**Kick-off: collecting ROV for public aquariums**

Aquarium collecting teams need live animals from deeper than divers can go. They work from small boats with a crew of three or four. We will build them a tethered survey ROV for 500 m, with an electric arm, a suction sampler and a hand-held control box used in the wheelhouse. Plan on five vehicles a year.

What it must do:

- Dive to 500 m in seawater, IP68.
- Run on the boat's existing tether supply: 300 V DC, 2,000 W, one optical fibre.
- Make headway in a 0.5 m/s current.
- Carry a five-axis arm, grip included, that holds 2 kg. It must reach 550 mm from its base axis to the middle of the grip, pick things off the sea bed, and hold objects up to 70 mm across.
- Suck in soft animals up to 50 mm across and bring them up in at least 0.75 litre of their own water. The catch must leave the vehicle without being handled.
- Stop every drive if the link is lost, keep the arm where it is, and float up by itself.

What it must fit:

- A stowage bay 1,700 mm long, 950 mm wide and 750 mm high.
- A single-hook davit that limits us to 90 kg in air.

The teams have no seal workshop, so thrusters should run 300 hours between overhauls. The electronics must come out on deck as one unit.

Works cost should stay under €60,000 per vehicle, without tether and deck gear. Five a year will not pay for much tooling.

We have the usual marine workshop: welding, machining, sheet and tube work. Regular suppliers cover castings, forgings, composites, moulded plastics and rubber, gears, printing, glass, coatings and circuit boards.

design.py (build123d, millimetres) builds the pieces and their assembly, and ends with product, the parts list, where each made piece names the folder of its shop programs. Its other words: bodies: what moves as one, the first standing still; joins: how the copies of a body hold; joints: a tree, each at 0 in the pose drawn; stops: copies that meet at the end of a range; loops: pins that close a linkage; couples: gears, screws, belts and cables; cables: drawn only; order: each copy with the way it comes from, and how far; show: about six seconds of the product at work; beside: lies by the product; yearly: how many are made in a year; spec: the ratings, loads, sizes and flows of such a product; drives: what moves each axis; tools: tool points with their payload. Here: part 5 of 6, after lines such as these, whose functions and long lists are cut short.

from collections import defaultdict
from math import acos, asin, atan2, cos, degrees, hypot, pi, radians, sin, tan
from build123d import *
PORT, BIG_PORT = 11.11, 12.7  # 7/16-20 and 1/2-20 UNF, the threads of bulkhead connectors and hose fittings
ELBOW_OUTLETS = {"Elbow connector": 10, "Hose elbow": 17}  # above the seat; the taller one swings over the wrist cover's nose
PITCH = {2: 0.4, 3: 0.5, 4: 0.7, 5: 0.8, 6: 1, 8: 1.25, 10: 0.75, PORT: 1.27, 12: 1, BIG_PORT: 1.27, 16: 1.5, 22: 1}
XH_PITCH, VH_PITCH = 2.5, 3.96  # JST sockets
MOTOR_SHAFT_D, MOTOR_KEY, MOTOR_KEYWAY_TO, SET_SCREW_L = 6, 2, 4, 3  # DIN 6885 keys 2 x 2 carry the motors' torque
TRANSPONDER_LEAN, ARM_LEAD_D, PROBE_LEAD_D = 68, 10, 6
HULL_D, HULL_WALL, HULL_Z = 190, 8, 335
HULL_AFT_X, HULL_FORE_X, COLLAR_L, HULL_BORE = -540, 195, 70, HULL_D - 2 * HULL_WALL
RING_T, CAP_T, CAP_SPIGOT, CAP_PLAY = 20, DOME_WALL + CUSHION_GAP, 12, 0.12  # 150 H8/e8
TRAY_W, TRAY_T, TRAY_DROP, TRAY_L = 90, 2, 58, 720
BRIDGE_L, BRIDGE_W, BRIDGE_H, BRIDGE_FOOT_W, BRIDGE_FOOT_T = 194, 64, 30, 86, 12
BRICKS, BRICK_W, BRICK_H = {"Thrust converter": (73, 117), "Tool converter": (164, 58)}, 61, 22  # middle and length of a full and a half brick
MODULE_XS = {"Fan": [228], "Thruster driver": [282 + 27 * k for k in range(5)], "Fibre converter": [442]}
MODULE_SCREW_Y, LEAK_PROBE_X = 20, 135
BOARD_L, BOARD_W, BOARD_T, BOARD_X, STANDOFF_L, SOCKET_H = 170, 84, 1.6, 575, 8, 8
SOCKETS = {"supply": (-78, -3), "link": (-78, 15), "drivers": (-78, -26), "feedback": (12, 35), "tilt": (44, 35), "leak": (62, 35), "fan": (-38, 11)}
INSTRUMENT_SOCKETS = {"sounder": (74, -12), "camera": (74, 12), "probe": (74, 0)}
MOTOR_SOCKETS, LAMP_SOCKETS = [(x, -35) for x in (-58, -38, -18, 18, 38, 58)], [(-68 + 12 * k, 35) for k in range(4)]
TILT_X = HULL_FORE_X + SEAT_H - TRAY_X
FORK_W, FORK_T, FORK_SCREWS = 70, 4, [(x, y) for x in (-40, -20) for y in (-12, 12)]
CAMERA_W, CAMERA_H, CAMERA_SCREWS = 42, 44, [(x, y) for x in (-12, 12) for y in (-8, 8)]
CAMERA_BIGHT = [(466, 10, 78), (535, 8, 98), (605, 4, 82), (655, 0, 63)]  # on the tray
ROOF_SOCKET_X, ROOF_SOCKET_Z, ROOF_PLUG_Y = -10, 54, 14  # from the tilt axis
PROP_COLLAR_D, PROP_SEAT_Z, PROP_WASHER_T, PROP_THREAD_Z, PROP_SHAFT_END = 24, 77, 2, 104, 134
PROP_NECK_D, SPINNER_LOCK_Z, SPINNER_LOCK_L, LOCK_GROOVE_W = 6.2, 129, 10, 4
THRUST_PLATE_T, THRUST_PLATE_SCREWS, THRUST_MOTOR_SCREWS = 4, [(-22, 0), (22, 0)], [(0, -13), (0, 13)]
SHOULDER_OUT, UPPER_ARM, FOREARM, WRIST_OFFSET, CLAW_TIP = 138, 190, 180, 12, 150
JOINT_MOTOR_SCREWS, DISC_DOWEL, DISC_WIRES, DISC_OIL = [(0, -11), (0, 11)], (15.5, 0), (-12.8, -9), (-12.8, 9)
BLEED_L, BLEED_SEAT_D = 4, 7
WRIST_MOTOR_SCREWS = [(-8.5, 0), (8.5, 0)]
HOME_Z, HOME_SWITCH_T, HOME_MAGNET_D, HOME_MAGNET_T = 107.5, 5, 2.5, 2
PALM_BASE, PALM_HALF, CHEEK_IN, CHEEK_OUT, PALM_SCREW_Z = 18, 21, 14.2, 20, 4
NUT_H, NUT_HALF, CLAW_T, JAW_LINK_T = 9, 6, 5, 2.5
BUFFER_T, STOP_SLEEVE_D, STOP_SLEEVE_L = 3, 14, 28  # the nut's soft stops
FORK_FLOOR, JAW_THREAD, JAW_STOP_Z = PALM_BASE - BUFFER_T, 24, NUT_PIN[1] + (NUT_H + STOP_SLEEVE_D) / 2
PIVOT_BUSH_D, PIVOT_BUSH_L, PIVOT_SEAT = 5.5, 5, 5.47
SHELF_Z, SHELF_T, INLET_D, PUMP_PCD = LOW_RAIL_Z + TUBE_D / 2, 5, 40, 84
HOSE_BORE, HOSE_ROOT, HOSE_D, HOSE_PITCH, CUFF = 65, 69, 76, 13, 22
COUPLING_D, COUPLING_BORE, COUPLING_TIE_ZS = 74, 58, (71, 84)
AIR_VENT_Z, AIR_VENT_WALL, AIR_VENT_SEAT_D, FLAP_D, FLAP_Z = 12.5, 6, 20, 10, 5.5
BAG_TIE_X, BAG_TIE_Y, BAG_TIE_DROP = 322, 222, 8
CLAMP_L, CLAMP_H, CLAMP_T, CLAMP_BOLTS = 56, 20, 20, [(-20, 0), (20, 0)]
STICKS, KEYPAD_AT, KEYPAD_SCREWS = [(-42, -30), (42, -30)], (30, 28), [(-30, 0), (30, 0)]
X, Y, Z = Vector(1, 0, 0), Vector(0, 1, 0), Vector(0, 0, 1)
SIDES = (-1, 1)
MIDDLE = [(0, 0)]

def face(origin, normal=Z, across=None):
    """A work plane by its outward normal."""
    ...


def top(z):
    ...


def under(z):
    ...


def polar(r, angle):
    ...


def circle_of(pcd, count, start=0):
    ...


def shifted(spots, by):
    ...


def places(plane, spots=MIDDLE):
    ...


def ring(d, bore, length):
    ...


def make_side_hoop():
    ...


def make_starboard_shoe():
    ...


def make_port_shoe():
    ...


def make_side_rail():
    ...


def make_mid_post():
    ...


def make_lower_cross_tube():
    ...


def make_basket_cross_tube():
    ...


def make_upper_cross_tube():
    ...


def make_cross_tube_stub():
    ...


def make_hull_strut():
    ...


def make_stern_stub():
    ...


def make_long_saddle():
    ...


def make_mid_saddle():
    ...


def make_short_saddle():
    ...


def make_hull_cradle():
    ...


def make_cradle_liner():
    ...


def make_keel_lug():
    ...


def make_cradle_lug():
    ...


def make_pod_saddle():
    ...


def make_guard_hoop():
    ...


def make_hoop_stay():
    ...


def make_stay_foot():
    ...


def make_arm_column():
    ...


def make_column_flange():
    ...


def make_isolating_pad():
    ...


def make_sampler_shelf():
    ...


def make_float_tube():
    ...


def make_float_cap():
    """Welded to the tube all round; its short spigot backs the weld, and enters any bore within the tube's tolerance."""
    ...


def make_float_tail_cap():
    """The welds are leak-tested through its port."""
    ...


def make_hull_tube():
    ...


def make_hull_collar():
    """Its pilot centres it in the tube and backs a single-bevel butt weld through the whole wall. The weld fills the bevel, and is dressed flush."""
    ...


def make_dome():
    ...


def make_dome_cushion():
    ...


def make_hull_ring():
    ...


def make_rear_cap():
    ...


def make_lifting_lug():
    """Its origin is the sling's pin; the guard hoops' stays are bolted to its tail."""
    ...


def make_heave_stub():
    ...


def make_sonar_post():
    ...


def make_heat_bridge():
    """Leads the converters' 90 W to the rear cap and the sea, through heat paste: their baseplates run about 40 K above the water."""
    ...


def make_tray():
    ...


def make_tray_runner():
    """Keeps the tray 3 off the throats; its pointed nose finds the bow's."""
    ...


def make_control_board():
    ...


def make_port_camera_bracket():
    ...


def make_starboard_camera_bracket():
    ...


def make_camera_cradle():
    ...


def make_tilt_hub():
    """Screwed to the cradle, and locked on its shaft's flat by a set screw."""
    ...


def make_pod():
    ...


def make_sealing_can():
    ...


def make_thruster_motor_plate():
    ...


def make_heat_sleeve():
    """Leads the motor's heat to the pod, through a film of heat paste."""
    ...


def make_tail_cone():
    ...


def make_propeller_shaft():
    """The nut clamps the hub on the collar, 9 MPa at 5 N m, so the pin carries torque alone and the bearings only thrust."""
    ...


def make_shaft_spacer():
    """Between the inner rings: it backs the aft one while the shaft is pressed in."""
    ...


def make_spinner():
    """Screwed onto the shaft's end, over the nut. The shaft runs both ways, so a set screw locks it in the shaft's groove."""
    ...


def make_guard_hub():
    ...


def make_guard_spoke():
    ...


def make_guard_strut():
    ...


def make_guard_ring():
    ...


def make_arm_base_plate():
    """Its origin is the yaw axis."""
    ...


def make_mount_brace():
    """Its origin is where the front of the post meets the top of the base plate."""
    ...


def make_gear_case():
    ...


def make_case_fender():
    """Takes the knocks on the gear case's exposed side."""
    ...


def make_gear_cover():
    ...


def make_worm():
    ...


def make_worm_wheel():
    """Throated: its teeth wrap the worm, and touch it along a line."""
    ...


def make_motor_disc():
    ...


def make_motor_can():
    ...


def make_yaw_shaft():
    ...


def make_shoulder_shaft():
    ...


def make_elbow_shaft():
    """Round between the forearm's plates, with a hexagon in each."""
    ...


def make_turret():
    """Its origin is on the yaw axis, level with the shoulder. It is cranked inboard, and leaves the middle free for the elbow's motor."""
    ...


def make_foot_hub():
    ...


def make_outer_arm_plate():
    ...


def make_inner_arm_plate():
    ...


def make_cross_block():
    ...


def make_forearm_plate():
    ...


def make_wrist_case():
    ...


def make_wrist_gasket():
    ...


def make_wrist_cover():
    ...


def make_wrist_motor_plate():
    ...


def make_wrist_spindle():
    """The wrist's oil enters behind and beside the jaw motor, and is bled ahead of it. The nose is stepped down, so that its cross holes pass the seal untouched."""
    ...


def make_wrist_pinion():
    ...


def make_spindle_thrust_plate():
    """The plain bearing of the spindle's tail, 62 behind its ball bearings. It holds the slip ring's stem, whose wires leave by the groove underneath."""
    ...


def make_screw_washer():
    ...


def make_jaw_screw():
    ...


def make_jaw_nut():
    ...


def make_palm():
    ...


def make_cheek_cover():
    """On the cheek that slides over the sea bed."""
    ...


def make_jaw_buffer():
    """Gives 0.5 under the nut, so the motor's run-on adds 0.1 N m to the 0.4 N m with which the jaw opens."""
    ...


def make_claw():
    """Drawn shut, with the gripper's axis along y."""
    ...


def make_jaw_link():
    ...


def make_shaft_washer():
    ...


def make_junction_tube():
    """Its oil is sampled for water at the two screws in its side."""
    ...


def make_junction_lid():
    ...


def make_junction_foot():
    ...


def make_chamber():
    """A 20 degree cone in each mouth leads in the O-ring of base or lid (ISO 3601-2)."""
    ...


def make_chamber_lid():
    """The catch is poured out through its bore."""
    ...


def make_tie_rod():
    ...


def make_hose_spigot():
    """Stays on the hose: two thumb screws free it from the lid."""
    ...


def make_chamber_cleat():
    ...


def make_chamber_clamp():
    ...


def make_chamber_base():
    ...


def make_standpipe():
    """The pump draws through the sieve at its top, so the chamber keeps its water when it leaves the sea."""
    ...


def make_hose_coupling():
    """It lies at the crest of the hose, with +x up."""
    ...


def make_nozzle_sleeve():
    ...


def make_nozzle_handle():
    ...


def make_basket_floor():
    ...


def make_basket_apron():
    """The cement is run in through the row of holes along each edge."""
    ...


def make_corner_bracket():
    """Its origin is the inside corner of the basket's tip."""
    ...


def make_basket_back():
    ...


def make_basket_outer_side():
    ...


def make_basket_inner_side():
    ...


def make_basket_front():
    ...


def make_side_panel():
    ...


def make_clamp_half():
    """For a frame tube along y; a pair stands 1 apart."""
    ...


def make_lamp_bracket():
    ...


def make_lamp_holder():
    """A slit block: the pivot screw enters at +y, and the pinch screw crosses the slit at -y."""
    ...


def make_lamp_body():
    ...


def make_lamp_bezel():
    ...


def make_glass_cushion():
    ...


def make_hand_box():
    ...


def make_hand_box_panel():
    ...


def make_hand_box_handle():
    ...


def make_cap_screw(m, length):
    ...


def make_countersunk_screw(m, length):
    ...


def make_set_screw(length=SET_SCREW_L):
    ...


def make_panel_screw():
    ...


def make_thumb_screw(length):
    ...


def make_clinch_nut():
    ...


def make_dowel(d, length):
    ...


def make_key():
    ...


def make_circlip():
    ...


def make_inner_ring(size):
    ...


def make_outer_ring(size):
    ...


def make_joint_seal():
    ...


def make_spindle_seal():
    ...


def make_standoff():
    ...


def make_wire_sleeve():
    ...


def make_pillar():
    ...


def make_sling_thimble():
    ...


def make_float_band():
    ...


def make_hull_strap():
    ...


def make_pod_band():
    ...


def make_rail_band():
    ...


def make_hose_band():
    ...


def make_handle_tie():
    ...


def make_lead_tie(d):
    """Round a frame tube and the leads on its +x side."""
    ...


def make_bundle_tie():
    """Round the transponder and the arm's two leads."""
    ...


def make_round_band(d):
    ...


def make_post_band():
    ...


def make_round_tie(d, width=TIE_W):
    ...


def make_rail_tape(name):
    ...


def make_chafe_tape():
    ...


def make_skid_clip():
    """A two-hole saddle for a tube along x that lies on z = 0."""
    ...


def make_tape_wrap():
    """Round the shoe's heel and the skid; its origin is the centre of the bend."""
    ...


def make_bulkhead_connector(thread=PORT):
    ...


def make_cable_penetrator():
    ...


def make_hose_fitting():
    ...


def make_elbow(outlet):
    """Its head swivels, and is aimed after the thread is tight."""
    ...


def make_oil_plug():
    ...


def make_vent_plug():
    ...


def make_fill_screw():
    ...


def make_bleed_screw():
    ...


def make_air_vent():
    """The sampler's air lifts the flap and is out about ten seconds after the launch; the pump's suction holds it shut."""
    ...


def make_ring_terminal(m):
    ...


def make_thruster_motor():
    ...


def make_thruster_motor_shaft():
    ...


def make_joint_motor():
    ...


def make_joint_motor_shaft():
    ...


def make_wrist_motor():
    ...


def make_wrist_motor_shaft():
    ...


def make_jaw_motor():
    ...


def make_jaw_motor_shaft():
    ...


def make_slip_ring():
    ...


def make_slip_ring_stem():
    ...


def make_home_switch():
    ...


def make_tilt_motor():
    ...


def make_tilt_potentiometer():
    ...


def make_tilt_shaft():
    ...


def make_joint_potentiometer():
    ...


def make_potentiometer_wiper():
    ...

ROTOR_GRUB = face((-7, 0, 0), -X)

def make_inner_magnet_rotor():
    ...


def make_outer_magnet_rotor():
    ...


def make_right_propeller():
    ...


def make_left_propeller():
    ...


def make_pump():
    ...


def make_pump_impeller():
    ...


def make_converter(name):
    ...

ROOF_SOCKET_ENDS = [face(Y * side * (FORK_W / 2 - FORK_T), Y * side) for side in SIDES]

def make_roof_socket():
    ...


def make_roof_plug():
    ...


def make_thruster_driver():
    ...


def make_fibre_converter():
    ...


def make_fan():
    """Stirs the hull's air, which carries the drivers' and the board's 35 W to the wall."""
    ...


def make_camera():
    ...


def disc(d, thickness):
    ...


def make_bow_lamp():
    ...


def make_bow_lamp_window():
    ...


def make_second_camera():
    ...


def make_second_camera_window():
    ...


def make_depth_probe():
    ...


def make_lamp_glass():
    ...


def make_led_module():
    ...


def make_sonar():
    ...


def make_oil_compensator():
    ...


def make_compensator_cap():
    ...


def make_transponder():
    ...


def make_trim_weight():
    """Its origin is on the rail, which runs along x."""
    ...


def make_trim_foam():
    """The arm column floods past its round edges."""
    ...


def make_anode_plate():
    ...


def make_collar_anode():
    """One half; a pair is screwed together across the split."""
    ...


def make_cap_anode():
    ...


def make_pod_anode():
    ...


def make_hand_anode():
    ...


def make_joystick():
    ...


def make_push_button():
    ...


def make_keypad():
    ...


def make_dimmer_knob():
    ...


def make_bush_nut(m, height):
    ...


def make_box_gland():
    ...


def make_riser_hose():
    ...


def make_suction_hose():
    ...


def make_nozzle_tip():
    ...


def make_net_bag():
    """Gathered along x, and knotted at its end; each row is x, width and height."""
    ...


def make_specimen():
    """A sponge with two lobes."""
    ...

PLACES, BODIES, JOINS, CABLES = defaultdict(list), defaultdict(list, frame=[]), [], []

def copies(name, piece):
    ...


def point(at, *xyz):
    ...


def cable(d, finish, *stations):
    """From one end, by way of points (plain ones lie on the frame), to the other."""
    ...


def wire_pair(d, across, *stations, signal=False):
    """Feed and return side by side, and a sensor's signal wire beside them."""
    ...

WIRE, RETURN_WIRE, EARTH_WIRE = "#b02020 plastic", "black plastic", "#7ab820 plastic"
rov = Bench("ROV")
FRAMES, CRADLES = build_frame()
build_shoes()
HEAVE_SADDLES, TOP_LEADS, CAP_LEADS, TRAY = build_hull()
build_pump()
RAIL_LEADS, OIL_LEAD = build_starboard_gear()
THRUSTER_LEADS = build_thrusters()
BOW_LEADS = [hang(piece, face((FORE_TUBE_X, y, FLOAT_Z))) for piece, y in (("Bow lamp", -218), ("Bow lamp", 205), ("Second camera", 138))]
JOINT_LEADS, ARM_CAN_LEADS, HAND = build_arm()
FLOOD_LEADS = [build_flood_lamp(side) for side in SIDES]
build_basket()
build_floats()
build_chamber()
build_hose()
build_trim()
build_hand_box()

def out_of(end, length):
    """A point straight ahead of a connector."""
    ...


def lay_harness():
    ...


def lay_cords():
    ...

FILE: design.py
def lay_hull_wiring():
    def on_tray(piece, height, k=0, y=0):
        return TRAY.end((MODULE_XS[piece][k], y, TRAY_T + height), Z)

    def on_brick(piece, end, y=0):
        """Its input is aft (-1) and its output forward (1)."""
        x, length = BRICKS[piece]
        return TRAY.end((x + end * (length / 2 - 12), y, TRAY_T + BRIDGE_H + BRICK_H), Z)

    def on_board(socket, along=0):
        return TRAY.end((BOARD_X + socket[0] + along, socket[1], STANDOFF_L + BOARD_T + SOCKET_H), Z)

    def at_bow(x, y, z):
        return TILT_X + ROOF_SOCKET_X + x, y, TRAY_DROP + ROOF_SOCKET_Z + z

    def arch(d, first, last, height, finish=WIRE):
        cable(d, finish, first, out_of(first, 10), tuple((first[1] + last[1]) / 2 + Z * height), out_of(last, 10), last,
              *[out_of(last, 10 - CAP_T - CAP_SPIGOT)] * (last in cap))

    cap = [(body, at - way * (34 + CAP_T + CAP_SPIGOT), -way) for body, at, way in CAP_LEADS]
    contacts = [side * (ROOF_PLUG_Y + 7.5 - 5 * k) for k in range(4) for side in SIDES]
    roof = [TRAY.end(at_bow(-6, y, 0), -X) for y in contacts]
    for (body, at, way), y in zip(TOP_LEADS, contacts):
        cable(4, WIRE, (body, at - way * 44, -way), *[rov.end((x, y, HULL_Z + 78), -X) for x in (at.X + 16, HULL_FORE_X - 40)], TRAY.end(at_bow(-6, y, 13), -X),
              TRAY.end(at_bow(6, y, 13), -X), TRAY.end(at_bow(12, y, 6), Z))
    for piece, y in zip(BRICKS, (0, 16)):
        arch(4, on_brick(piece, -1, y), cap[0], 12 + y)
    arch(2, on_tray("Fibre converter", 26), cap[0], 50)
    arch(4, on_brick("Tool converter", 1), on_board(SOCKETS["supply"]), 50)
    arch(3, on_tray("Fibre converter", 26, y=20), on_board(SOCKETS["link"]), 32)
    arch(3, on_board(SOCKETS["feedback"]), cap[2], 62)
    # The camera's lead stands in a bight over the board, which pays out as the camera tilts
    camera = "camera", point(TRAY.at, TILT_X - 31, 0, TRAY_DROP), -X
    cable(3, WIRE, on_tray("Fibre converter", 26, y=10), *[TRAY.via(*at) for at in CAMERA_BIGHT], camera)
    for k, port in enumerate((cap[3], cap[4], roof[6], roof[7], cap[6])):
        arch(3, on_brick("Thrust converter", 1, 4 + 4 * k), on_tray("Thruster driver", 46, k, 14 + 4 * k), 24)
        arch(4, on_tray("Thruster driver", 46, k, -10 - 4 * k), port, 20)
        arch(1.5, on_tray("Thruster driver", 46, k, -32), on_board(*shifted([SOCKETS["drivers"]], (0, XH_PITCH * k))), 32 + 2 * k)
    arch(1.5, on_brick("Thrust converter", 1, -8), on_board(*shifted([SOCKETS["drivers"]], (0, XH_PITCH * 5))), 44, RETURN_WIRE)
    instruments = roof[4], roof[5], cap[5]
    for k, port in enumerate(instruments):
        arch(4, on_tray("Fibre converter", 26, y=-26 + 6 * k), port, 40 if port in cap else 10)
    for pin, finish in enumerate((WIRE, RETURN_WIRE)):
        arch(1.2, on_board(SOCKETS["fan"], pin * XH_PITCH), on_tray("Fan", 53, y=-6 - 2 * pin), 34, finish)
        for socket, port in zip(INSTRUMENT_SOCKETS.values(), instruments):
            arch(1.2, on_board(socket, pin * XH_PITCH), port, 66 if port in cap else 24, finish)
        for k, socket in enumerate(MOTOR_SOCKETS[:5]):
            arch(1.2, on_board(socket, pin * XH_PITCH), cap[1], 50 + 3 * k, finish)
        for socket, port in zip(LAMP_SOCKETS, roof):
            arch(1.5, on_board(socket, pin * VH_PITCH), port, 10, finish)
        arch(1, on_board(SOCKETS["leak"], pin * XH_PITCH), TRAY.end(at_bow(-6, ROOF_PLUG_Y + 2 * pin, -4), -X), 0, finish)
    up_the_wall = [rov.via(HULL_FORE_X - 30, y, HULL_Z + z) for y, z in (polar(HULL_BORE / 2 - 3, angle) for angle in range(-75, 76, 25))]
    wire_pair(1, X, rov.end((LEAK_PROBE_X + 20, 0, HULL_Z + 3 - HULL_BORE / 2), X), *up_the_wall, TRAY.end(at_bow(-6, 25, 11), -X), TRAY.end(at_bow(9, 24, 6), Z))
    for y, pins, socket in ((FORK_W / 2 + 26, 2, MOTOR_SOCKETS[5]), (-FORK_W / 2 - 11, 3, SOCKETS["tilt"])):
        for pin in range(pins):
            step = pin * XH_PITCH
            cable(1.2, RETURN_WIRE if pin == pins - 1 else WIRE, on_board(socket, step), TRAY.via(TILT_X - 65, 0.9 * y + step, 48),
                  TRAY.end((TILT_X - 11, y + step, TRAY_DROP), -X))


lay_harness()
lay_cords()
lay_hull_wiring()

# ================================================================ pieces
AL, AL_SHEET, AL_BENT, STAINLESS = "aluminium 6061-T6", "aluminium 5052-H32", "aluminium 6061-T4", "stainless steel 316"
POM, BRONZE, NBR = "acetal (POM)", "phosphor bronze", "rubber NBR"
BLACK, YELLOW, ANODISED, WHITE, STEEL = "#15171c paint", "#f5a80c paint", "black anodised", "#f1ede2 plastic", "stainless steel"
MADE = {
    (AL, BLACK): ["Side rail", "Mid post", "Lower cross tube", "Basket cross tube", "Upper cross tube", "Hull strut", "Stern stub", "Arm column", "Column flange",
                  "Sampler shelf", "Stay foot", "Float cap", "Float tail cap", "Cradle lug", "Cross tube stub"],
    (AL_BENT, BLACK): ["Side hoop", "Guard hoop", "Hoop stay"],
    (AL_SHEET, BLACK): ["Long saddle", "Mid saddle", "Short saddle", "Hull cradle", "Stern saddle", "Mount brace"],
    (AL, YELLOW): ["Float tube", "Hull tube", "Hull collar", "Hull ring", "Rear cap", "Lifting lug", "Keel lug", "Heave stub", "Sonar post", "Pod"],
    (AL_SHEET, YELLOW): ["Heave saddle"],
    (AL, ANODISED): ["Arm base plate", "Gear case", "Gear cover", "Motor can", "Turret", "Outer arm plate", "Inner arm plate", "Cross block", "Forearm plate", "Wrist case",
                     "Foot hub", "Wrist cover", "Palm", "Junction tube", "Junction lid", "Junction foot"],
    (AL, "anodised aluminium"): ["Lamp body", "Lamp bezel", "Hand box panel"],
    (AL, "aluminium"): ["Thruster motor plate", "Heat sleeve", "Motor disc", "Wrist motor plate", "Heat bridge", "Tilt hub"],
    (AL_SHEET, "aluminium"): ["Tray", "Port camera bracket", "Starboard camera bracket", "Camera cradle"],
    (STAINLESS, STEEL): ["Propeller shaft", "Guard hub", "Guard spoke", "Guard ring", "Guard strut", "Yaw shaft", "Shoulder shaft", "Elbow shaft", "Shaft washer", "Jaw screw",
                         "Jaw link", "Corner bracket", "Lamp bracket", "Hand box handle", "Shaft spacer", "Tie rod"],
    (STAINLESS, "blackened steel"): ["Wrist spindle", "Claw", "Nozzle handle"],
    ("titanium grade 2", "titanium"): ["Sealing can"],
    (BRONZE, "bronze"): ["Wrist pinion", "Jaw nut"],
    (POM, WHITE): ["Tail cone", "Clamp half", "Lamp holder", "Spindle thrust plate", "Tray runner", "Standpipe", "Screw washer", "Spinner"],
    (POM, "black plastic"): ["Chamber lid", "Chamber base", "Hose coupling", "Hose spigot", "Chamber cleat", "Chamber clamp", "Case fender", "Cheek cover"],
    (POM, "#3f78e0 plastic"): ["Isolating pad"],
    ("acrylic", "clear"): ["Chamber", "Nozzle sleeve", "Basket back", "Basket outer side", "Basket inner side", "Basket front"],
    ("acrylic", "#4a3430 plastic"): ["Basket floor"],
    ("acrylic", "#a9c4f5 plastic"): ["Basket apron"],
    ("PET", "clear"): ["Starboard shoe", "Port shoe"],
    ("PP", "#f0a81e plastic"): ["Side panel"],
    (NBR, "black rubber"): ["Cradle liner", "Wrist gasket", "Glass cushion", "Dome cushion", "Jaw buffer"],
    ("ASA", "#3aa0f0 plastic"): ["Hand box"],
}


def threads(m, plane, depth, spots=MIDDLE, male=False):
    return [{"male": male, "d": m, "pitch": PITCH[m], "from": at.position, "to": point(at, 0, 0, -depth)} for at in places(plane, spots)]


def unit(name, material, finish, grams, tapped_holes=None, **more):
    return {"bought": name, "material": material, "finish": finish, "grams": grams, **({"threads": tapped_holes} if tapped_holes else {}), **more}


def band(size, grams):
    return unit(f"worm-drive hose clip {size} x 9, A4", STAINLESS, STEEL, grams, flexible=True)


THRUSTER_MOTOR = "brushless geared motor 36 mm, 48 V 200 W, Hall sensors, planetary 7:1, keyed shaft"
JOINT_MOTOR = "DC geared motor 28 mm, 24 V 30 W, planetary 50:1, keyed shaft"
WRIST_MOTOR = "DC geared motor 22 mm, 24 V 10 W, planetary 350:1, keyed shaft, with encoder"
JAW_MOTOR = "DC geared motor 16 mm, 24 V 10 W, planetary 44:1, vented for use in oil"
TILT_MOTOR = "DC geared motor 22 mm, 24 V 2 W, 300:1, with limit switches"
TILT_POT, JOINT_POT = "servo potentiometer 5 k, 22 mm", "hollow-shaft potentiometer 5 k, bore 26 with flat"
PUMP = "submersible pump with brushless motor 48 V 80 W, pressure compensated"
BOW_LAMP, SECOND_CAMERA = "subsea LED lamp 24 V 20 W, 1000 m", "subsea video camera 24 V 3 W, 1000 m"
COMPENSATOR = "spring-loaded oil compensator 100 ml"
SLIP_RING = "capsule slip ring 16 x 15, two circuits 2 A, for use in oil"
WORM_BEARING = "angular-contact ball bearing 7000 A, 10 x 26 x 8, 30 degrees"
WET_BEARING = "full-ceramic ball bearing 6800, 10 x 19 x 5, open, zirconia with PTFE cage, runs in seawater"
HOSE = "corrugated PVC suction hose, bore 65"
AIR_VENT = "one-way air vent 7/16-20, bore 6, with silicone flap"
TRAY_THREADS = threads(3, under(0), 7, [(0, side * MODULE_SCREW_Y) for side in SIDES])
FOOT_THREADS = threads(5, top(-CLAMP_H), 11, CLAMP_BOLTS)
BOUGHT = {
    "Thruster motor": unit(THRUSTER_MOTOR, "steel", "black paint", 520, threads(3, top(0), 6, THRUST_MOTOR_SCREWS)),
    "Thruster motor shaft": unit(THRUSTER_MOTOR, "steel", "steel", 7),
    "Joint motor": unit(JOINT_MOTOR, "steel", "steel", 210, threads(3, top(0), 6, JOINT_MOTOR_SCREWS)),
    "Joint motor shaft": unit(JOINT_MOTOR, "steel", "steel", 6.5),
    "Worm": unit("worm shaft, module 1.5, one start, case-hardened and ground, ends finished to order", "steel", "steel", 135),
    "Worm wheel": unit("throated worm wheel, module 1.5, 40 teeth, CuSn12Ni, bore and hub finished to order", BRONZE, "bronze", 280),
    "Bearing 7000 inner": unit(WORM_BEARING, "steel", "steel", 6),
    "Bearing 7000 outer": unit(WORM_BEARING, "steel", "steel", 13),
    "Bearing 6800 inner": unit(WET_BEARING, "zirconia ceramic", WHITE, 1.4),
    "Bearing 6800 outer": unit(WET_BEARING, "zirconia ceramic", WHITE, 3),
    "Circlip": unit("circlip DIN 471 17 x 1", "spring steel", "blackened steel", 1),
    "Slip ring": unit(SLIP_RING, "PBT-GF30", "black plastic", 5),
    "Slip ring stem": unit(SLIP_RING, "PBT-GF30", "black plastic", 0.6),
    "Home switch": unit("potted Hall switch 5 V, flange mount", "PBT-GF30", "black plastic", 1.5),
    "Home magnet": {"bought": f"MAGNET {HOME_MAGNET_D}x{HOME_MAGNET_T}"},
    "Dome": unit("flanged optical dome port 172, cast acrylic, annealed and polished, seat lapped, rated 750 m", "acrylic", "clear", 575),
    "Wrist motor": unit(WRIST_MOTOR, "steel", "steel", 95, threads(2, top(0), 6, WRIST_MOTOR_SCREWS)),
    "Wrist motor shaft": unit(WRIST_MOTOR, "steel", "steel", 2.3),
    "Jaw motor": unit(JAW_MOTOR, "steel", "steel", 65),
    "Jaw motor shaft": unit(JAW_MOTOR, "steel", "steel", 1.3),
    "Tilt motor": unit(TILT_MOTOR, "steel", "steel", 60),
    "Tilt motor shaft": unit(TILT_MOTOR, "steel", "steel", 4),
    "Tilt potentiometer": unit(TILT_POT, "aluminium", "#c0502a plastic", 15),
    "Tilt potentiometer shaft": unit(TILT_POT, "steel", "steel", 4),
    "Joint potentiometer": unit(JOINT_POT, "PBT-GF30", "black plastic", 8),
    "Potentiometer wiper": unit(JOINT_POT, "PBT-GF30", "grey plastic", 2),
    "Inner magnet rotor": unit("magnet coupling, inner rotor 26 x 30, 8 poles NdFeB", "neodymium magnet", "nickel", 110, threads(3, ROTOR_GRUB, 4)),
    "Outer magnet rotor": unit("magnet coupling, outer rotor 41 x 30, 8 poles NdFeB on back iron, encapsulated", "steel", "steel", 170),
    "Right propeller": unit("propeller 180 x 130, three blades, right hand", "PA6-GF30", WHITE, 75),
    "Left propeller": unit("propeller 180 x 130, three blades, left hand", "PA6-GF30", WHITE, 75),
    "Propeller washer": unit("large washer ISO 7093 8.4 x 24 x 2, A4", STAINLESS, STEEL, 6.3),
    "Pivot bush": unit("plastic plain bush 4 x 5.5 x 5, for use in seawater", POM, "grey plastic", 0.08),
    "Stop sleeve": unit("polyurethane rubber buffer sleeve 5 x 14 x 28, 90 Shore A", "TPU", "black rubber", 4.5),
    "Air vent": unit(AIR_VENT, POM, "black plastic", 2.5, threads(PORT, top(0), AIR_VENT_WALL, male=True)),
    "Air vent flap": unit(AIR_VENT, "silicone", "black rubber", 0.1),
    "Pump": unit(PUMP, "PA6-GF30", "black plastic", 650),
    "Pump impeller": unit(PUMP, "PA6-GF30", "grey plastic", 60),
    "Thrust converter": unit("DC/DC converter 300 V to 48 V, 1500 W, baseplate-cooled full brick with filter and fuse", "aluminium", "aluminium", 380),
    "Fan": unit("axial fan 50 x 15 with foot, 24 V 2 W", "PBT-GF30", "black plastic", 32, TRAY_THREADS),
    "Tool converter": unit("DC/DC converter 300 V to 24 V, 500 W, baseplate-cooled half brick with filter and fuse", "aluminium", "aluminium", 190),
    "Roof socket": unit("twin connector socket, 2 x 20 ways, 8 A", "PA6", WHITE, 16, [thread for end in ROOF_SOCKET_ENDS for thread in threads(3, end, 5)]),
    "Roof plug": unit("keyed, latching connector plug, 20 ways, 8 A", "PA6", WHITE, 7),
    "Leak probe": unit("leak sensor probe 5 V, 6 x 20", "PA6", "#c0502a plastic", 1),
    "Thruster driver": unit("brushless motor driver 48 V 10 A, Hall inputs", "aluminium", "blue paint", 110, TRAY_THREADS),
    "Fibre converter": unit("fibre multiplexer 24 V 5 W, two video and four serial channels, with heading sensor", "aluminium", "grey paint", 130, TRAY_THREADS),
    "Camera": unit("zoom block camera 24 V 4 W", "aluminium", "black plastic", 190, threads(3, top(CAMERA_H / 2), 5, CAMERA_SCREWS)),
    "Bow lamp": unit(BOW_LAMP, "aluminium", STEEL, 290, FOOT_THREADS),
    "Bow lamp window": unit(BOW_LAMP, "glass", "clear", 18),
    "Second camera": unit(SECOND_CAMERA, "aluminium", STEEL, 230, FOOT_THREADS),
    "Second camera window": unit(SECOND_CAMERA, "glass", "clear", 10),
    "Depth probe": unit("depth and temperature probe 24 V 1 W, 600 m", POM, "black plastic", 380, FOOT_THREADS),
    "Sonar": unit("echo sounder 24 V 3 W, 600 m", POM, WHITE, 230, threads(8, Plane.YZ.offset(43), 13, male=True)),
    "Transponder": unit("acoustic position beacon, self-contained", "aluminium", ANODISED, 750),
    "Oil compensator": unit(COMPENSATOR, POM, "black plastic", 280),
    "Compensator cap": unit(COMPENSATOR, STAINLESS, STEEL, 110),
    "LED module": unit("LED module 24 V 40 W, 3500 lm, with reflector and dimmable driver", "aluminium", "#f2ecd0 paint", 120),
    "Lamp glass": unit("toughened glass disc 54 x 10", "glass", "clear", 57),
    "Bulkhead connector": unit("wet-mate bulkhead connector 7/16-20 with keyed plug, 8 contacts, 600 V 10 A", STAINLESS, "black plastic", 45, threads(PORT, top(0), 10, male=True)),
    "Tether socket": unit("wet-mate power inlet socket 7/16-20, 300 V DC 10 A and one fibre", STAINLESS, "black plastic", 45, threads(PORT, top(0), 10, male=True)),
    "Arm motor connector": unit("wet-mate bulkhead connector 1/2-20 with keyed plug, 12 contacts, 5 A", STAINLESS, "black plastic", 52, threads(BIG_PORT, top(0), 10, male=True)),
    "Vent plug": unit("vent and vacuum-test plug 7/16-20, with 0.3 bar relief valve", STAINLESS, STEEL, 36, threads(PORT, top(0), 10, male=True)),
    "Elbow connector": unit("right-angle swivel bulkhead connector 7/16-20 with keyed plug, 10 A", STAINLESS, STEEL, 28, threads(PORT, top(0), 9, male=True)),
    "Hose elbow": unit("right-angle swivel connector 7/16-20 with keyed plug and oil passage, 10 A", STAINLESS, STEEL, 34, threads(PORT, top(0), 9, male=True)),
    "Hose fitting": unit("fitting 7/16-20 for oil-filled cable hose", STAINLESS, STEEL, 22, threads(PORT, top(0), 8, male=True)),
    "Cable penetrator": unit("potted cable penetrator 7/16-20, for 10 mm cable", STAINLESS, STEEL, 24, threads(PORT, top(0), 8, male=True)),
    "Oil plug": unit("sealing plug 7/16-20", STAINLESS, STEEL, 17, threads(PORT, top(0), 8, male=True)),
    "Joint seal": unit("spring-energised PTFE shaft seal 17 x 25 x 5", "PTFE", "grey plastic", 2),
    "Spindle seal": unit("spring-energised PTFE shaft seal 20 x 28 x 4", "PTFE", "grey plastic", 2),
    "Key": unit("parallel key DIN 6885 A 5 x 5 x 20, A4", STAINLESS, STEEL, 3.7),
    "Fill screw": unit("sealing screw M5 x 8 with O-ring under the head, A4", STAINLESS, STEEL, 2.5, threads(5, top(0), 8, male=True)),
    "Bleed screw": unit("sealing screw M3 x 4 with O-ring under the head, A4", STAINLESS, STEEL, 0.6, threads(3, top(0), BLEED_L, male=True)),
    "Wire sleeve": unit("insulating sleeve 1.8 x 2.4, 30 long", "PA6", WHITE, 0.07),
    "Ring terminal M4": unit("crimp ring terminal M4, 2.5 mm2", "copper", "tin", 1),
    "Ring terminal M5": unit("crimp ring terminal M5, 4 mm2", "copper", "tin", 1.2),
    "Pillar": unit("spacer sleeve 3.2 x 6 x 12", "aluminium", "aluminium", 0.7),
    "Sling thimble": unit("spacer sleeve 8.4 x 14 x 16, A4", STAINLESS, STEEL, 12),
    "Float band": band("130-150", 38),
    "Mid band": band("180-200", 48),
    "Hull strap": unit("T-bolt band clamp 190-198 x 20 x 1, M8, A4, rated 4 kN", STAINLESS, STEEL, 165, flexible=True),  # it is tight at 194
    "Post band": unit("steel strap 9 x 0.5 with buckle, A4", STAINLESS, STEEL, 4, flexible=True),
    "Pod band": band("60-80", 26),
    "Rail band": band("70-90", 27),
    "Hose band": band("160-180", 44),
    "Cuff band": band("60-80", 25),
    **{name: unit("cable tie 5 x 300", "PA6", "black plastic", grams, flexible=True)
       for name, grams in (("Handle tie", 2), ("Hose tie", 1.5), ("Coupling tie", 1.5), ("Oil hose tie", 0.8), ("Lamp lead tie", 0.7),
                           ("Arm lead tie", 0.8), ("Probe lead tie", 0.7), ("Bundle tie", 1.3))},
    "Bag tie": unit("cable tie 2.5 x 100", "PA6", "black plastic", 0.2, flexible=True),
    "Pale tape": unit("adhesive PVC tape 45 wide", "PVC", "#e6e2c0 plastic", 4, flexible=True),
    "Red tape": unit("adhesive PVC tape 20 wide", "PVC", "#e8483c plastic", 2, flexible=True),
    "Chafe tape": unit("adhesive chafe tape 50 wide", "PVC", WHITE, 4, flexible=True),
    "Skid clip": unit("two-hole pipe saddle 25", "PVC", "#9fb0b4 plastic", 5),
    "Tape wrap": unit("adhesive PVC tape 25 wide", "PVC", "#e8483c plastic", 4, flexible=True),
    "Riser hose": unit(HOSE + ", 0.4 m", "PVC", "#e2ddc8 plastic", 260),
    "Suction hose": unit(HOSE + ", 0.7 m", "PVC", "#e2ddc8 plastic", 480),
    "Nozzle tip": unit(HOSE + ", 0.16 m", "PVC", "#e2e0d4 plastic", 110),
    "Net bag": unit("nylon mesh sample bag", "fabric", "#8f8a7c fabric", 40),
    "Trim weight": unit("coated lead trim weight 1.1 kg", "lead", BLACK, 1100),
    "Trim foam": unit("rigid PVC buoyancy foam, 350 kg/m3, rated 600 m, cut to order", "foam", "grey foam", 140),
    "Anode plate": unit("zinc plate anode 100 x 72 x 6", "zinc", "zinc", 260),
    "Collar anode": unit("zinc shaft anode 25, half", "zinc", "zinc", 280, threads(5, face((-20, 0.5, 0), -Y), 12.5)),
    "Cap anode": unit("zinc disc anode 25 x 12", "zinc", "zinc", 39),
    "Pod anode": unit("curved zinc anode 36 x 16", "zinc", "zinc", 26),
    "Hand anode": unit("zinc plate anode 40 x 24 x 5", "zinc", "zinc", 33),
    "Joystick": unit("two-axis Hall joystick 5 V with boot, M22 bush", "PA6", "black plastic", 55, threads(22, top(0), 8, male=True)),
    "Green button": unit("push button M12, green", "PA6", "#28c060 plastic", 6, threads(12, top(0), 6, male=True)),
    "White button": unit("push button M12, white", "PA6", WHITE, 6, threads(12, top(0), 6, male=True)),
    "Keypad": unit("keypad, ten lit keys", "ABS", "#f8b818 plastic", 25, threads(3, under(0), 5.5, KEYPAD_SCREWS)),
    "Dimmer knob": unit("knob potentiometer 10 k, M10 bush", "PA6", "black plastic", 12, threads(10, top(0), 8, male=True)),
    "Box gland": unit("cable gland M16 with bend sleeve, for 10 mm cable", "PA6", "black plastic", 14, threads(16, top(0), 11, male=True)),
    "Bush nut M10x2.5": unit("panel nut M10 x 0.75", "brass C360", "nickel", 2, threads(10, top(2.5), 2.5)),
    "Bush nut M12x2.5": unit("panel nut M12 x 1", "brass C360", "nickel", 1.7, threads(12, top(2.5), 2.5)),
    "Bush nut M22x3": unit("panel nut M22 x 1", "brass C360", "nickel", 5.2, threads(22, top(3), 3)),
    "Bush nut M16x5": unit("gland nut M16 x 1.5", "PA6", "black plastic", 0.9, threads(16, top(5), 5)),
    "Specimen": unit("sponge specimen", "foam", "#f6eed2 foam", 60, prop=True),
    "Set screw": {"bought": f"ISO4026 M3x{SET_SCREW_L}"},
    "Spinner set screw": {"bought": f"ISO4026 M3x{SPINNER_LOCK_L}", "material": STAINLESS, "finish": STEEL},
    "Panel screw": {"bought": "TAPPING 2.9x9.5"},
    **{f"Thumb screw M5x{length}": unit(f"knurled thumb screw DIN 464 M5 x {length}, A4", STAINLESS, STEEL, grams, threads(5, top(0), length, male=True))
       for length, grams in ((16, 17), (25, 18.5))},
    "Clinch nut": {"bought": "CLINCH M5", "material": STAINLESS, "finish": STEEL},
    "Standoff": {"bought": f"STANDOFF M3x{STANDOFF_L}"},
}
STANDARDS = {"Cap screw ": ("ISO4762 ", STAINLESS, STEEL), "Countersunk screw ": ("ISO10642 ", STAINLESS, STEEL), "Lock nut ": ("ISO10511 ", STAINLESS, STEEL),
             "Dowel ": ("ISO2338 ", STAINLESS, STEEL), "O-ring ": ("ORING ", NBR, "black rubber"), "Bearing ": ("BEARING ", "steel", "steel")}  # the steel bearings run in oil
PIECES = {name: {"folder": name.lower().replace(" ", "_"), "material": material, "finish": finish} for (material, finish), names in MADE.items() for name in names}
PIECES["Probe clamp half"] = PIECES["Clamp half"] | {"finish": "black plastic"}
PIECES["Control board"] = {"folder": "control_board", "material": "FR4", "finish": "green plastic"}
PIECES["Jaw screw"]["threads"] = threads(8, top(FOREARM + PALM_BASE + JAW_THREAD), JAW_THREAD, male=True)
PIECES["Jaw nut"]["threads"] = threads(8, top(NUT_H / 2), NUT_H)
PIECES["Sampler shelf"]["threads"] = threads(4, top(SHELF_T), SHELF_T, circle_of(PUMP_PCD, 4, 45))
PIECES |= {name: {"bought": standard + name.removeprefix(kind).split()[0], "material": material, "finish": finish}
           for name in PLACES for kind, (standard, material, finish) in STANDARDS.items() if name.startswith(kind)}
PIECES |= BOUGHT

if __name__ == "__main__":
    assembly = Compound(children=[
        *copies("Side rail", make_side_rail()),  # Side rail
        *copies("Mid post", make_mid_post()),  # Mid post
        *copies("Lower cross tube", make_lower_cross_tube()),  # Lower cross tube
        *copies("Basket cross tube", make_basket_cross_tube()),  # Basket cross tube
        *copies("Upper cross tube", make_upper_cross_tube()),  # Upper cross tube
        *copies("Hull strut", make_hull_strut()),  # Hull strut
        *copies("Stern stub", make_stern_stub()),  # Stern stub
        *copies("Arm column", make_arm_column()),  # Arm column
        *copies("Column flange", make_column_flange()),  # Column flange
        *copies("Sampler shelf", make_sampler_shelf()),  # Sampler shelf
        *copies("Stay foot", make_stay_foot()),  # Stay foot
        *copies("Float cap", make_float_cap()),  # Float cap
        *copies("Float tail cap", make_float_tail_cap()),  # Float tail cap
        *copies("Cradle lug", make_cradle_lug()),  # Cradle lug
        *copies("Cross tube stub", make_cross_tube_stub()),  # Cross tube stub
        *copies("Side hoop", make_side_hoop()),  # Side hoop
        *copies("Guard hoop", make_guard_hoop()),  # Guard hoop
        *copies("Hoop stay", make_hoop_stay()),  # Hoop stay
        *copies("Long saddle", make_long_saddle()),  # Long saddle
        *copies("Mid saddle", make_mid_saddle()),  # Mid saddle
        *copies("Short saddle", make_short_saddle()),  # Short saddle
        *copies("Hull cradle", make_hull_cradle()),  # Hull cradle
        *copies("Stern saddle", make_pod_saddle()),  # Stern saddle
        *copies("Mount brace", make_mount_brace()),  # Mount brace
        *copies("Float tube", make_float_tube()),  # Float tube
        *copies("Hull tube", make_hull_tube()),  # Hull tube
        *copies("Hull collar", make_hull_collar()),  # Hull collar
        *copies("Hull ring", make_hull_ring()),  # Hull ring
        *copies("Rear cap", make_rear_cap()),  # Rear cap
        *copies("Lifting lug", make_lifting_lug()),  # Lifting lug
        *copies("Keel lug", make_keel_lug()),  # Keel lug
        *copies("Heave stub", make_heave_stub()),  # Heave stub
        *copies("Sonar post", make_sonar_post()),  # Sonar post
        *copies("Pod", make_pod()),  # Pod
        *copies("Heave saddle", make_pod_saddle()),  # Heave saddle
        *copies("Arm base plate", make_arm_base_plate()),  # Arm base plate
        *copies("Gear case", make_gear_case()),  # Gear case
        *copies("Gear cover", make_gear_cover()),  # Gear cover
        *copies("Motor can", make_motor_can()),  # Motor can
        *copies("Turret", make_turret()),  # Turret
        *copies("Outer arm plate", make_outer_arm_plate()),  # Outer arm plate
        *copies("Inner arm plate", make_inner_arm_plate()),  # Inner arm plate
        *copies("Cross block", make_cross_block()),  # Cross block
        *copies("Forearm plate", make_forearm_plate()),  # Forearm plate
        *copies("Wrist case", make_wrist_case()),  # Wrist case
        *copies("Foot hub", make_foot_hub()),  # Foot hub

        *copies("Wrist cover", make_wrist_cover()),  # Wrist cover
        *copies("Palm", make_palm()),  # Palm
        *copies("Junction tube", make_junction_tube()),  # Junction tube
        *copies("Junction lid", make_junction_lid()),  # Junction lid
        *copies("Junction foot", make_junction_foot()),  # Junction foot
        *copies("Lamp body", make_lamp_body()),  # Lamp body
        *copies("Lamp bezel", make_lamp_bezel()),  # Lamp bezel
        *copies("Hand box panel", make_hand_box_panel()),  # Hand box panel
        *copies("Thruster motor plate", make_thruster_motor_plate()),  # Thruster motor plate
        *copies("Heat sleeve", make_heat_sleeve()),  # Heat sleeve
        *copies("Motor disc", make_motor_disc()),  # Motor disc
        *copies("Wrist motor plate", make_wrist_motor_plate()),  # Wrist motor plate
        *copies("Heat bridge", make_heat_bridge()),  # Heat bridge
        *copies("Tilt hub", make_tilt_hub()),  # Tilt hub
        *copies("Tray", make_tray()),  # Tray
        *copies("Port camera bracket", make_port_camera_bracket()),  # Port camera bracket
        *copies("Starboard camera bracket", make_starboard_camera_bracket()),  # Starboard camera bracket
        *copies("Camera cradle", make_camera_cradle()),  # Camera cradle
        *copies("Propeller shaft", make_propeller_shaft()),  # Propeller shaft
        *copies("Guard hub", make_guard_hub()),  # Guard hub
        *copies("Guard spoke", make_guard_spoke()),  # Guard spoke
        *copies("Guard ring", make_guard_ring()),  # Guard ring
        *copies("Guard strut", make_guard_strut()),  # Guard strut
        *copies("Yaw shaft", make_yaw_shaft()),  # Yaw shaft
        *copies("Shoulder shaft", make_shoulder_shaft()),  # Shoulder shaft
        *copies("Elbow shaft", make_elbow_shaft()),  # Elbow shaft
        *copies("Shaft washer", make_shaft_washer()),  # Shaft washer
        *copies("Jaw screw", make_jaw_screw()),  # Jaw screw
        *copies("Jaw link", make_jaw_link()),  # Jaw link
        *copies("Corner bracket", make_corner_bracket()),  # Corner bracket
        *copies("Lamp bracket", make_lamp_bracket()),  # Lamp bracket
        *copies("Hand box handle", make_hand_box_handle()),  # Hand box handle
        *copies("Shaft spacer", make_shaft_spacer()),  # Shaft spacer
        *copies("Tie rod", make_tie_rod()),  # Tie rod
        *copies("Wrist spindle", make_wrist_spindle()),  # Wrist spindle
        *copies("Claw", make_claw()),  # Claw
        *copies("Nozzle handle", make_nozzle_handle()),  # Nozzle handle
        *copies("Sealing can", make_sealing_can()),  # Sealing can
        *copies("Wrist pinion", make_wrist_pinion()),  # Wrist pinion
        *copies("Jaw nut", make_jaw_nut()),  # Jaw nut
        *copies("Screw washer", make_screw_washer()),  # Screw washer
        *copies("Tail cone", make_tail_cone()),  # Tail cone
        *copies("Clamp half", make_clamp_half()),  # Clamp half
        *copies("Lamp holder", make_lamp_holder()),  # Lamp holder
        *copies("Spindle thrust plate", make_spindle_thrust_plate()),  # Spindle thrust plate
        *copies("Tray runner", make_tray_runner()),  # Tray runner
        *copies("Standpipe", make_standpipe()),  # Standpipe
        *copies("Spinner", make_spinner()),  # Spinner
        *copies("Chamber lid", make_chamber_lid()),  # Chamber lid
        *copies("Chamber base", make_chamber_base()),  # Chamber base
        *copies("Hose coupling", make_hose_coupling()),  # Hose coupling
        *copies("Hose spigot", make_hose_spigot()),  # Hose spigot
        *copies("Chamber cleat", make_chamber_cleat()),  # Chamber cleat
        *copies("Chamber clamp", make_chamber_clamp()),  # Chamber clamp
        *copies("Case fender", make_case_fender()),  # Case fender
        *copies("Cheek cover", make_cheek_cover()),  # Cheek cover
        *copies("Isolating pad", make_isolating_pad()),  # Isolating pad
        *copies("Chamber", make_chamber()),  # Chamber
        *copies("Nozzle sleeve", make_nozzle_sleeve()),  # Nozzle sleeve
        *copies("Basket back", make_basket_back()),  # Basket back
        *copies("Basket outer side", make_basket_outer_side()),  # Basket outer side
        *copies("Basket inner side", make_basket_inner_side()),  # Basket inner side
        *copies("Basket front", make_basket_front()),  # Basket front
        *copies("Basket floor", make_basket_floor()),  # Basket floor
        *copies("Basket apron", make_basket_apron()),  # Basket apron
        *copies("Starboard shoe", make_starboard_shoe()),  # Starboard shoe
        *copies("Port shoe", make_port_shoe()),  # Port shoe
        *copies("Side panel", make_side_panel()),  # Side panel
        *copies("Cradle liner", make_cradle_liner()),  # Cradle liner
        *copies("Wrist gasket", make_wrist_gasket()),  # Wrist gasket
        *copies("Glass cushion", make_glass_cushion()),  # Glass cushion
        *copies("Dome cushion", make_dome_cushion()),  # Dome cushion
        *copies("Jaw buffer", make_jaw_buffer()),  # Jaw buffer
        *copies("Hand box", make_hand_box()),  # Hand box
        *copies("Probe clamp half", make_clamp_half()),  # Probe clamp half
        *copies("Control board", make_control_board()),  # Control board
        *copies("Thruster motor", make_thruster_motor()),  # Thruster motor
        *copies("Thruster motor shaft", make_thruster_motor_shaft()),  # Thruster motor shaft
        *copies("Joint motor", make_joint_motor()),  # Joint motor
        *copies("Joint motor shaft", make_joint_motor_shaft()),  # Joint motor shaft
        *copies("Worm", make_worm()),  # Worm
        *copies("Worm wheel", make_worm_wheel()),  # Worm wheel
        *copies("Bearing 7000 inner", make_inner_ring("7000")),  # Bearing 7000 inner
        *copies("Bearing 7000 outer", make_outer_ring("7000")),  # Bearing 7000 outer
        *copies("Bearing 6800 inner", make_inner_ring("6800")),  # Bearing 6800 inner
        *copies("Bearing 6800 outer", make_outer_ring("6800")),  # Bearing 6800 outer
        *copies("Circlip", make_circlip()),  # Circlip
        *copies("Slip ring", make_slip_ring()),  # Slip ring
        *copies("Slip ring stem", make_slip_ring_stem()),  # Slip ring stem
        *copies("Home switch", make_home_switch()),  # Home switch
        *copies("Home magnet", disc(HOME_MAGNET_D, HOME_MAGNET_T)),  # Home magnet
        *copies("Dome", make_dome()),  # Dome
        *copies("Wrist motor", make_wrist_motor()),  # Wrist motor
        *copies("Wrist motor shaft", make_wrist_motor_shaft()),  # Wrist motor shaft
        *copies("Jaw motor", make_jaw_motor()),  # Jaw motor
        *copies("Jaw motor shaft", make_jaw_motor_shaft()),  # Jaw motor shaft
        *copies("Tilt motor", make_tilt_motor()),  # Tilt motor
        *copies("Tilt motor shaft", make_tilt_shaft()),  # Tilt motor shaft
        *copies("Tilt potentiometer", make_tilt_potentiometer()),  # Tilt potentiometer
        *copies("Tilt potentiometer shaft", make_tilt_shaft()),  # Tilt potentiometer shaft
        *copies("Joint potentiometer", make_joint_potentiometer()),  # Joint potentiometer
        *copies("Potentiometer wiper", make_potentiometer_wiper()),  # Potentiometer wiper
        *copies("Inner magnet rotor", make_inner_magnet_rotor()),  # Inner magnet rotor
        *copies("Outer magnet rotor", make_outer_magnet_rotor()),  # Outer magnet rotor
        *copies("Right propeller", make_right_propeller()),  # Right propeller
        *copies("Left propeller", make_left_propeller()),  # Left propeller
        *copies("Propeller washer", ring(PROP_COLLAR_D, 8.4, PROP_WASHER_T)),  # Propeller washer
        *copies("Pivot bush", ring(PIVOT_BUSH_D, 4.05, PIVOT_BUSH_L)),  # Pivot bush
        *copies("Stop sleeve", ring(STOP_SLEEVE_D, 5, STOP_SLEEVE_L)),  # Stop sleeve
        *copies("Air vent", make_air_vent()),  # Air vent
        *copies("Air vent flap", disc(FLAP_D, 1)),  # Air vent flap
        *copies("Pump", make_pump()),  # Pump
        *copies("Pump impeller", make_pump_impeller()),  # Pump impeller
        *copies("Thrust converter", make_converter("Thrust converter")),  # Thrust converter
        *copies("Fan", make_fan()),  # Fan
        *copies("Tool converter", make_converter("Tool converter")),  # Tool converter
        *copies("Roof socket", make_roof_socket()),  # Roof socket
        *copies("Roof plug", make_roof_plug()),  # Roof plug
        *copies("Leak probe", disc(6, 20)),  # Leak probe
        *copies("Thruster driver", make_thruster_driver()),  # Thruster driver
        *copies("Fibre converter", make_fibre_converter()),  # Fibre converter
        *copies("Camera", make_camera()),  # Camera
        *copies("Bow lamp", make_bow_lamp()),  # Bow lamp
        *copies("Bow lamp window", make_bow_lamp_window()),  # Bow lamp window
        *copies("Second camera", make_second_camera()),  # Second camera
        *copies("Second camera window", make_second_camera_window()),  # Second camera window
        *copies("Depth probe", make_depth_probe()),  # Depth probe
        *copies("Sonar", make_sonar()),  # Sonar
        *copies("Transponder", make_transponder()),  # Transponder
        *copies("Oil compensator", make_oil_compensator()),  # Oil compensator
        *copies("Compensator cap", make_compensator_cap()),  # Compensator cap
        *copies("LED module", make_led_module()),  # LED module
        *copies("Lamp glass", make_lamp_glass()),  # Lamp glass
        *copies("Bulkhead connector", make_bulkhead_connector()),  # Bulkhead connector
        *copies("Tether socket", make_bulkhead_connector()),  # Tether socket
        *copies("Arm motor connector", make_bulkhead_connector(BIG_PORT)),  # Arm motor connector
        *copies("Vent plug", make_vent_plug()),  # Vent plug
        *copies("Elbow connector", make_elbow(ELBOW_OUTLETS["Elbow connector"])),  # Elbow connector
        *copies("Hose elbow", make_elbow(ELBOW_OUTLETS["Hose elbow"])),  # Hose elbow
        *copies("Hose fitting", make_hose_fitting()),  # Hose fitting
        *copies("Cable penetrator", make_cable_penetrator()),  # Cable penetrator
        *copies("Oil plug", make_oil_plug()),  # Oil plug
        *copies("Joint seal", make_joint_seal()),  # Joint seal
        *copies("Spindle seal", make_spindle_seal()),  # Spindle seal
        *copies("Key", make_key()),  # Key
        *copies("Fill screw", make_fill_screw()),  # Fill screw
        *copies("Bleed screw", make_bleed_screw()),  # Bleed screw
        *copies("Wire sleeve", make_wire_sleeve()),  # Wire sleeve
        *copies("Ring terminal M4", make_ring_terminal(4)),  # Ring terminal M4
        *copies("Ring terminal M5", make_ring_terminal(5)),  # Ring terminal M5
        *copies("Pillar", make_pillar()),  # Pillar
        *copies("Sling thimble", make_sling_thimble()),  # Sling thimble
        *copies("Float band", make_float_band()),  # Float band
        *copies("Mid band", make_round_band(HULL_D)),  # Mid band
        *copies("Hull strap", make_hull_strap()),  # Hull strap
        *copies("Post band", make_post_band()),  # Post band
        *copies("Pod band", make_pod_band()),  # Pod band
        *copies("Rail band", make_rail_band()),  # Rail band
        *copies("Hose band", make_hose_band()),  # Hose band
        *copies("Cuff band", make_round_band(HOSE_ROOT)),  # Cuff band
        *copies("Handle tie", make_handle_tie()),  # Handle tie
        *copies("Hose tie", make_round_tie(HOSE_D)),  # Hose tie
        *copies("Coupling tie", make_round_tie(COUPLING_D)),  # Coupling tie
        *copies("Oil hose tie", make_lead_tie(18)),  # Oil hose tie
        *copies("Lamp lead tie", make_lead_tie(6)),  # Lamp lead tie
        *copies("Arm lead tie", make_lead_tie(2 * ARM_LEAD_D)),  # Arm lead tie
        *copies("Probe lead tie", make_lead_tie(PROBE_LEAD_D)),  # Probe lead tie
        *copies("Bundle tie", make_bundle_tie()),  # Bundle tie
        *copies("Bag tie", make_round_tie(2 * BAG_TIE_DROP, 2.5)),  # Bag tie
        *copies("Pale tape", make_rail_tape("Pale tape")),  # Pale tape
        *copies("Red tape", make_rail_tape("Red tape")),  # Red tape
        *copies("Chafe tape", make_chafe_tape()),  # Chafe tape
        *copies("Skid clip", make_skid_clip()),  # Skid clip
        *copies("Tape wrap", make_tape_wrap()),  # Tape wrap
        *copies("Riser hose", make_riser_hose()),  # Riser hose
        *copies("Suction hose", make_suction_hose()),  # Suction hose
        *copies("Nozzle tip", make_nozzle_tip()),  # Nozzle tip
        *copies("Net bag", make_net_bag()),  # Net bag
        *copies("Trim weight", make_trim_weight()),  # Trim weight
        *copies("Trim foam", make_trim_foam()),  # Trim foam
        *copies("Anode plate", make_anode_plate()),  # Anode plate
        *copies("Collar anode", make_collar_anode()),  # Collar anode
        *copies("Cap anode", make_cap_anode()),  # Cap anode
        *copies("Pod anode", make_pod_anode()),  # Pod anode
        *copies("Hand anode", make_hand_anode()),  # Hand anode
        *copies("Joystick", make_joystick()),  # Joystick
        *copies("Green button", make_push_button()),  # Green button
        *copies("White button", make_push_button()),  # White button
        *copies("Keypad", make_keypad()),  # Keypad
        *copies("Dimmer knob", make_dimmer_knob()),  # Dimmer knob
        *copies("Box gland", make_box_gland()),  # Box gland
        *copies("Bush nut M10x2.5", make_bush_nut(10, 2.5)),  # Bush nut M10x2.5
        *copies("Bush nut M12x2.5", make_bush_nut(12, 2.5)),  # Bush nut M12x2.5
        *copies("Bush nut M22x3", make_bush_nut(22, 3)),  # Bush nut M22x3
        *copies("Bush nut M16x5", make_bush_nut(16, 5)),  # Bush nut M16x5
        *copies("Specimen", make_specimen()),  # Specimen
        *copies("Set screw", make_set_screw()),  # Set screw
        *copies("Spinner set screw", make_set_screw(SPINNER_LOCK_L)),  # Spinner set screw
        *copies("Panel screw", make_panel_screw()),  # Panel screw
        *copies("Thumb screw M5x16", make_thumb_screw(16)),  # Thumb screw M5x16
        *copies("Thumb screw M5x25", make_thumb_screw(25)),  # Thumb screw M5x25
        *copies("Clinch nut", make_clinch_nut()),  # Clinch nut
        *copies("Standoff", make_standoff()),  # Standoff
        *copies("Bearing 6804 inner", make_inner_ring("6804")),  # Bearing 6804 inner
        *copies("Bearing 6804 outer", make_outer_ring("6804")),  # Bearing 6804 outer
        *copies("Bearing 6903 inner", make_inner_ring("6903")),  # Bearing 6903 inner
        *copies("Bearing 6903 outer", make_outer_ring("6903")),  # Bearing 6903 outer
        *copies("Cap screw M2x6", make_cap_screw(2, 6)),  # Cap screw M2x6
        *copies("Cap screw M3x10", make_cap_screw(3, 10)),  # Cap screw M3x10
        *copies("Cap screw M3x12", make_cap_screw(3, 12)),  # Cap screw M3x12
        *copies("Cap screw M3x20", make_cap_screw(3, 20)),  # Cap screw M3x20
        *copies("Cap screw M3x25", make_cap_screw(3, 25)),  # Cap screw M3x25
        *copies("Cap screw M3x30", make_cap_screw(3, 30)),  # Cap screw M3x30
        *copies("Cap screw M3x6", make_cap_screw(3, 6)),  # Cap screw M3x6
        *copies("Cap screw M3x8", make_cap_screw(3, 8)),  # Cap screw M3x8
        *copies("Cap screw M4x10", make_cap_screw(4, 10)),  # Cap screw M4x10
        *copies("Cap screw M4x16", make_cap_screw(4, 16)),  # Cap screw M4x16
        *copies("Cap screw M4x25", make_cap_screw(4, 25)),  # Cap screw M4x25
        *copies("Cap screw M4x40", make_cap_screw(4, 40)),  # Cap screw M4x40
        *copies("Cap screw M4x6", make_cap_screw(4, 6)),  # Cap screw M4x6
        *copies("Cap screw M4x8", make_cap_screw(4, 8)),  # Cap screw M4x8
        *copies("Cap screw M5x12", make_cap_screw(5, 12)),  # Cap screw M5x12
        *copies("Cap screw M5x16", make_cap_screw(5, 16)),  # Cap screw M5x16
        *copies("Cap screw M5x20", make_cap_screw(5, 20)),  # Cap screw M5x20
        *copies("Cap screw M5x25", make_cap_screw(5, 25)),  # Cap screw M5x25
        *copies("Cap screw M5x35", make_cap_screw(5, 35)),  # Cap screw M5x35
        *copies("Cap screw M5x40", make_cap_screw(5, 40)),  # Cap screw M5x40
        *copies("Cap screw M5x45", make_cap_screw(5, 45)),  # Cap screw M5x45
        *copies("Cap screw M5x50", make_cap_screw(5, 50)),  # Cap screw M5x50
        *copies("Cap screw M5x55", make_cap_screw(5, 55)),  # Cap screw M5x55
        *copies("Cap screw M5x80", make_cap_screw(5, 80)),  # Cap screw M5x80
        *copies("Cap screw M6x16", make_cap_screw(6, 16)),  # Cap screw M6x16
        *copies("Cap screw M6x20", make_cap_screw(6, 20)),  # Cap screw M6x20
        *copies("Cap screw M6x30", make_cap_screw(6, 30)),  # Cap screw M6x30
        *copies("Cap screw M8x30", make_cap_screw(8, 30)),  # Cap screw M8x30
        *copies("Cap screw M8x50", make_cap_screw(8, 50)),  # Cap screw M8x50
        *copies("Countersunk screw M3x10", make_countersunk_screw(3, 10)),  # Countersunk screw M3x10
        *copies("Countersunk screw M3x8", make_countersunk_screw(3, 8)),  # Countersunk screw M3x8
        *copies("Countersunk screw M4x12", make_countersunk_screw(4, 12)),  # Countersunk screw M4x12
        *copies("Countersunk screw M4x16", make_countersunk_screw(4, 16)),  # Countersunk screw M4x16
        *copies("Countersunk screw M5x12", make_countersunk_screw(5, 12)),  # Countersunk screw M5x12
        *copies("Countersunk screw M6x20", make_countersunk_screw(6, 20)),  # Countersunk screw M6x20
        *copies("Dowel 2x8", make_dowel(2, 8)),  # Dowel 2x8
        *copies("Dowel 3x20", make_dowel(3, 20)),  # Dowel 3x20
        *copies("Dowel 3x24", make_dowel(3, 24)),  # Dowel 3x24
        *copies("Dowel 3x28", make_dowel(3, 28)),  # Dowel 3x28
        *copies("Dowel 4x40", make_dowel(4, 40)),  # Dowel 4x40
        *copies("Dowel 5x40", make_dowel(5, 40)),  # Dowel 5x40
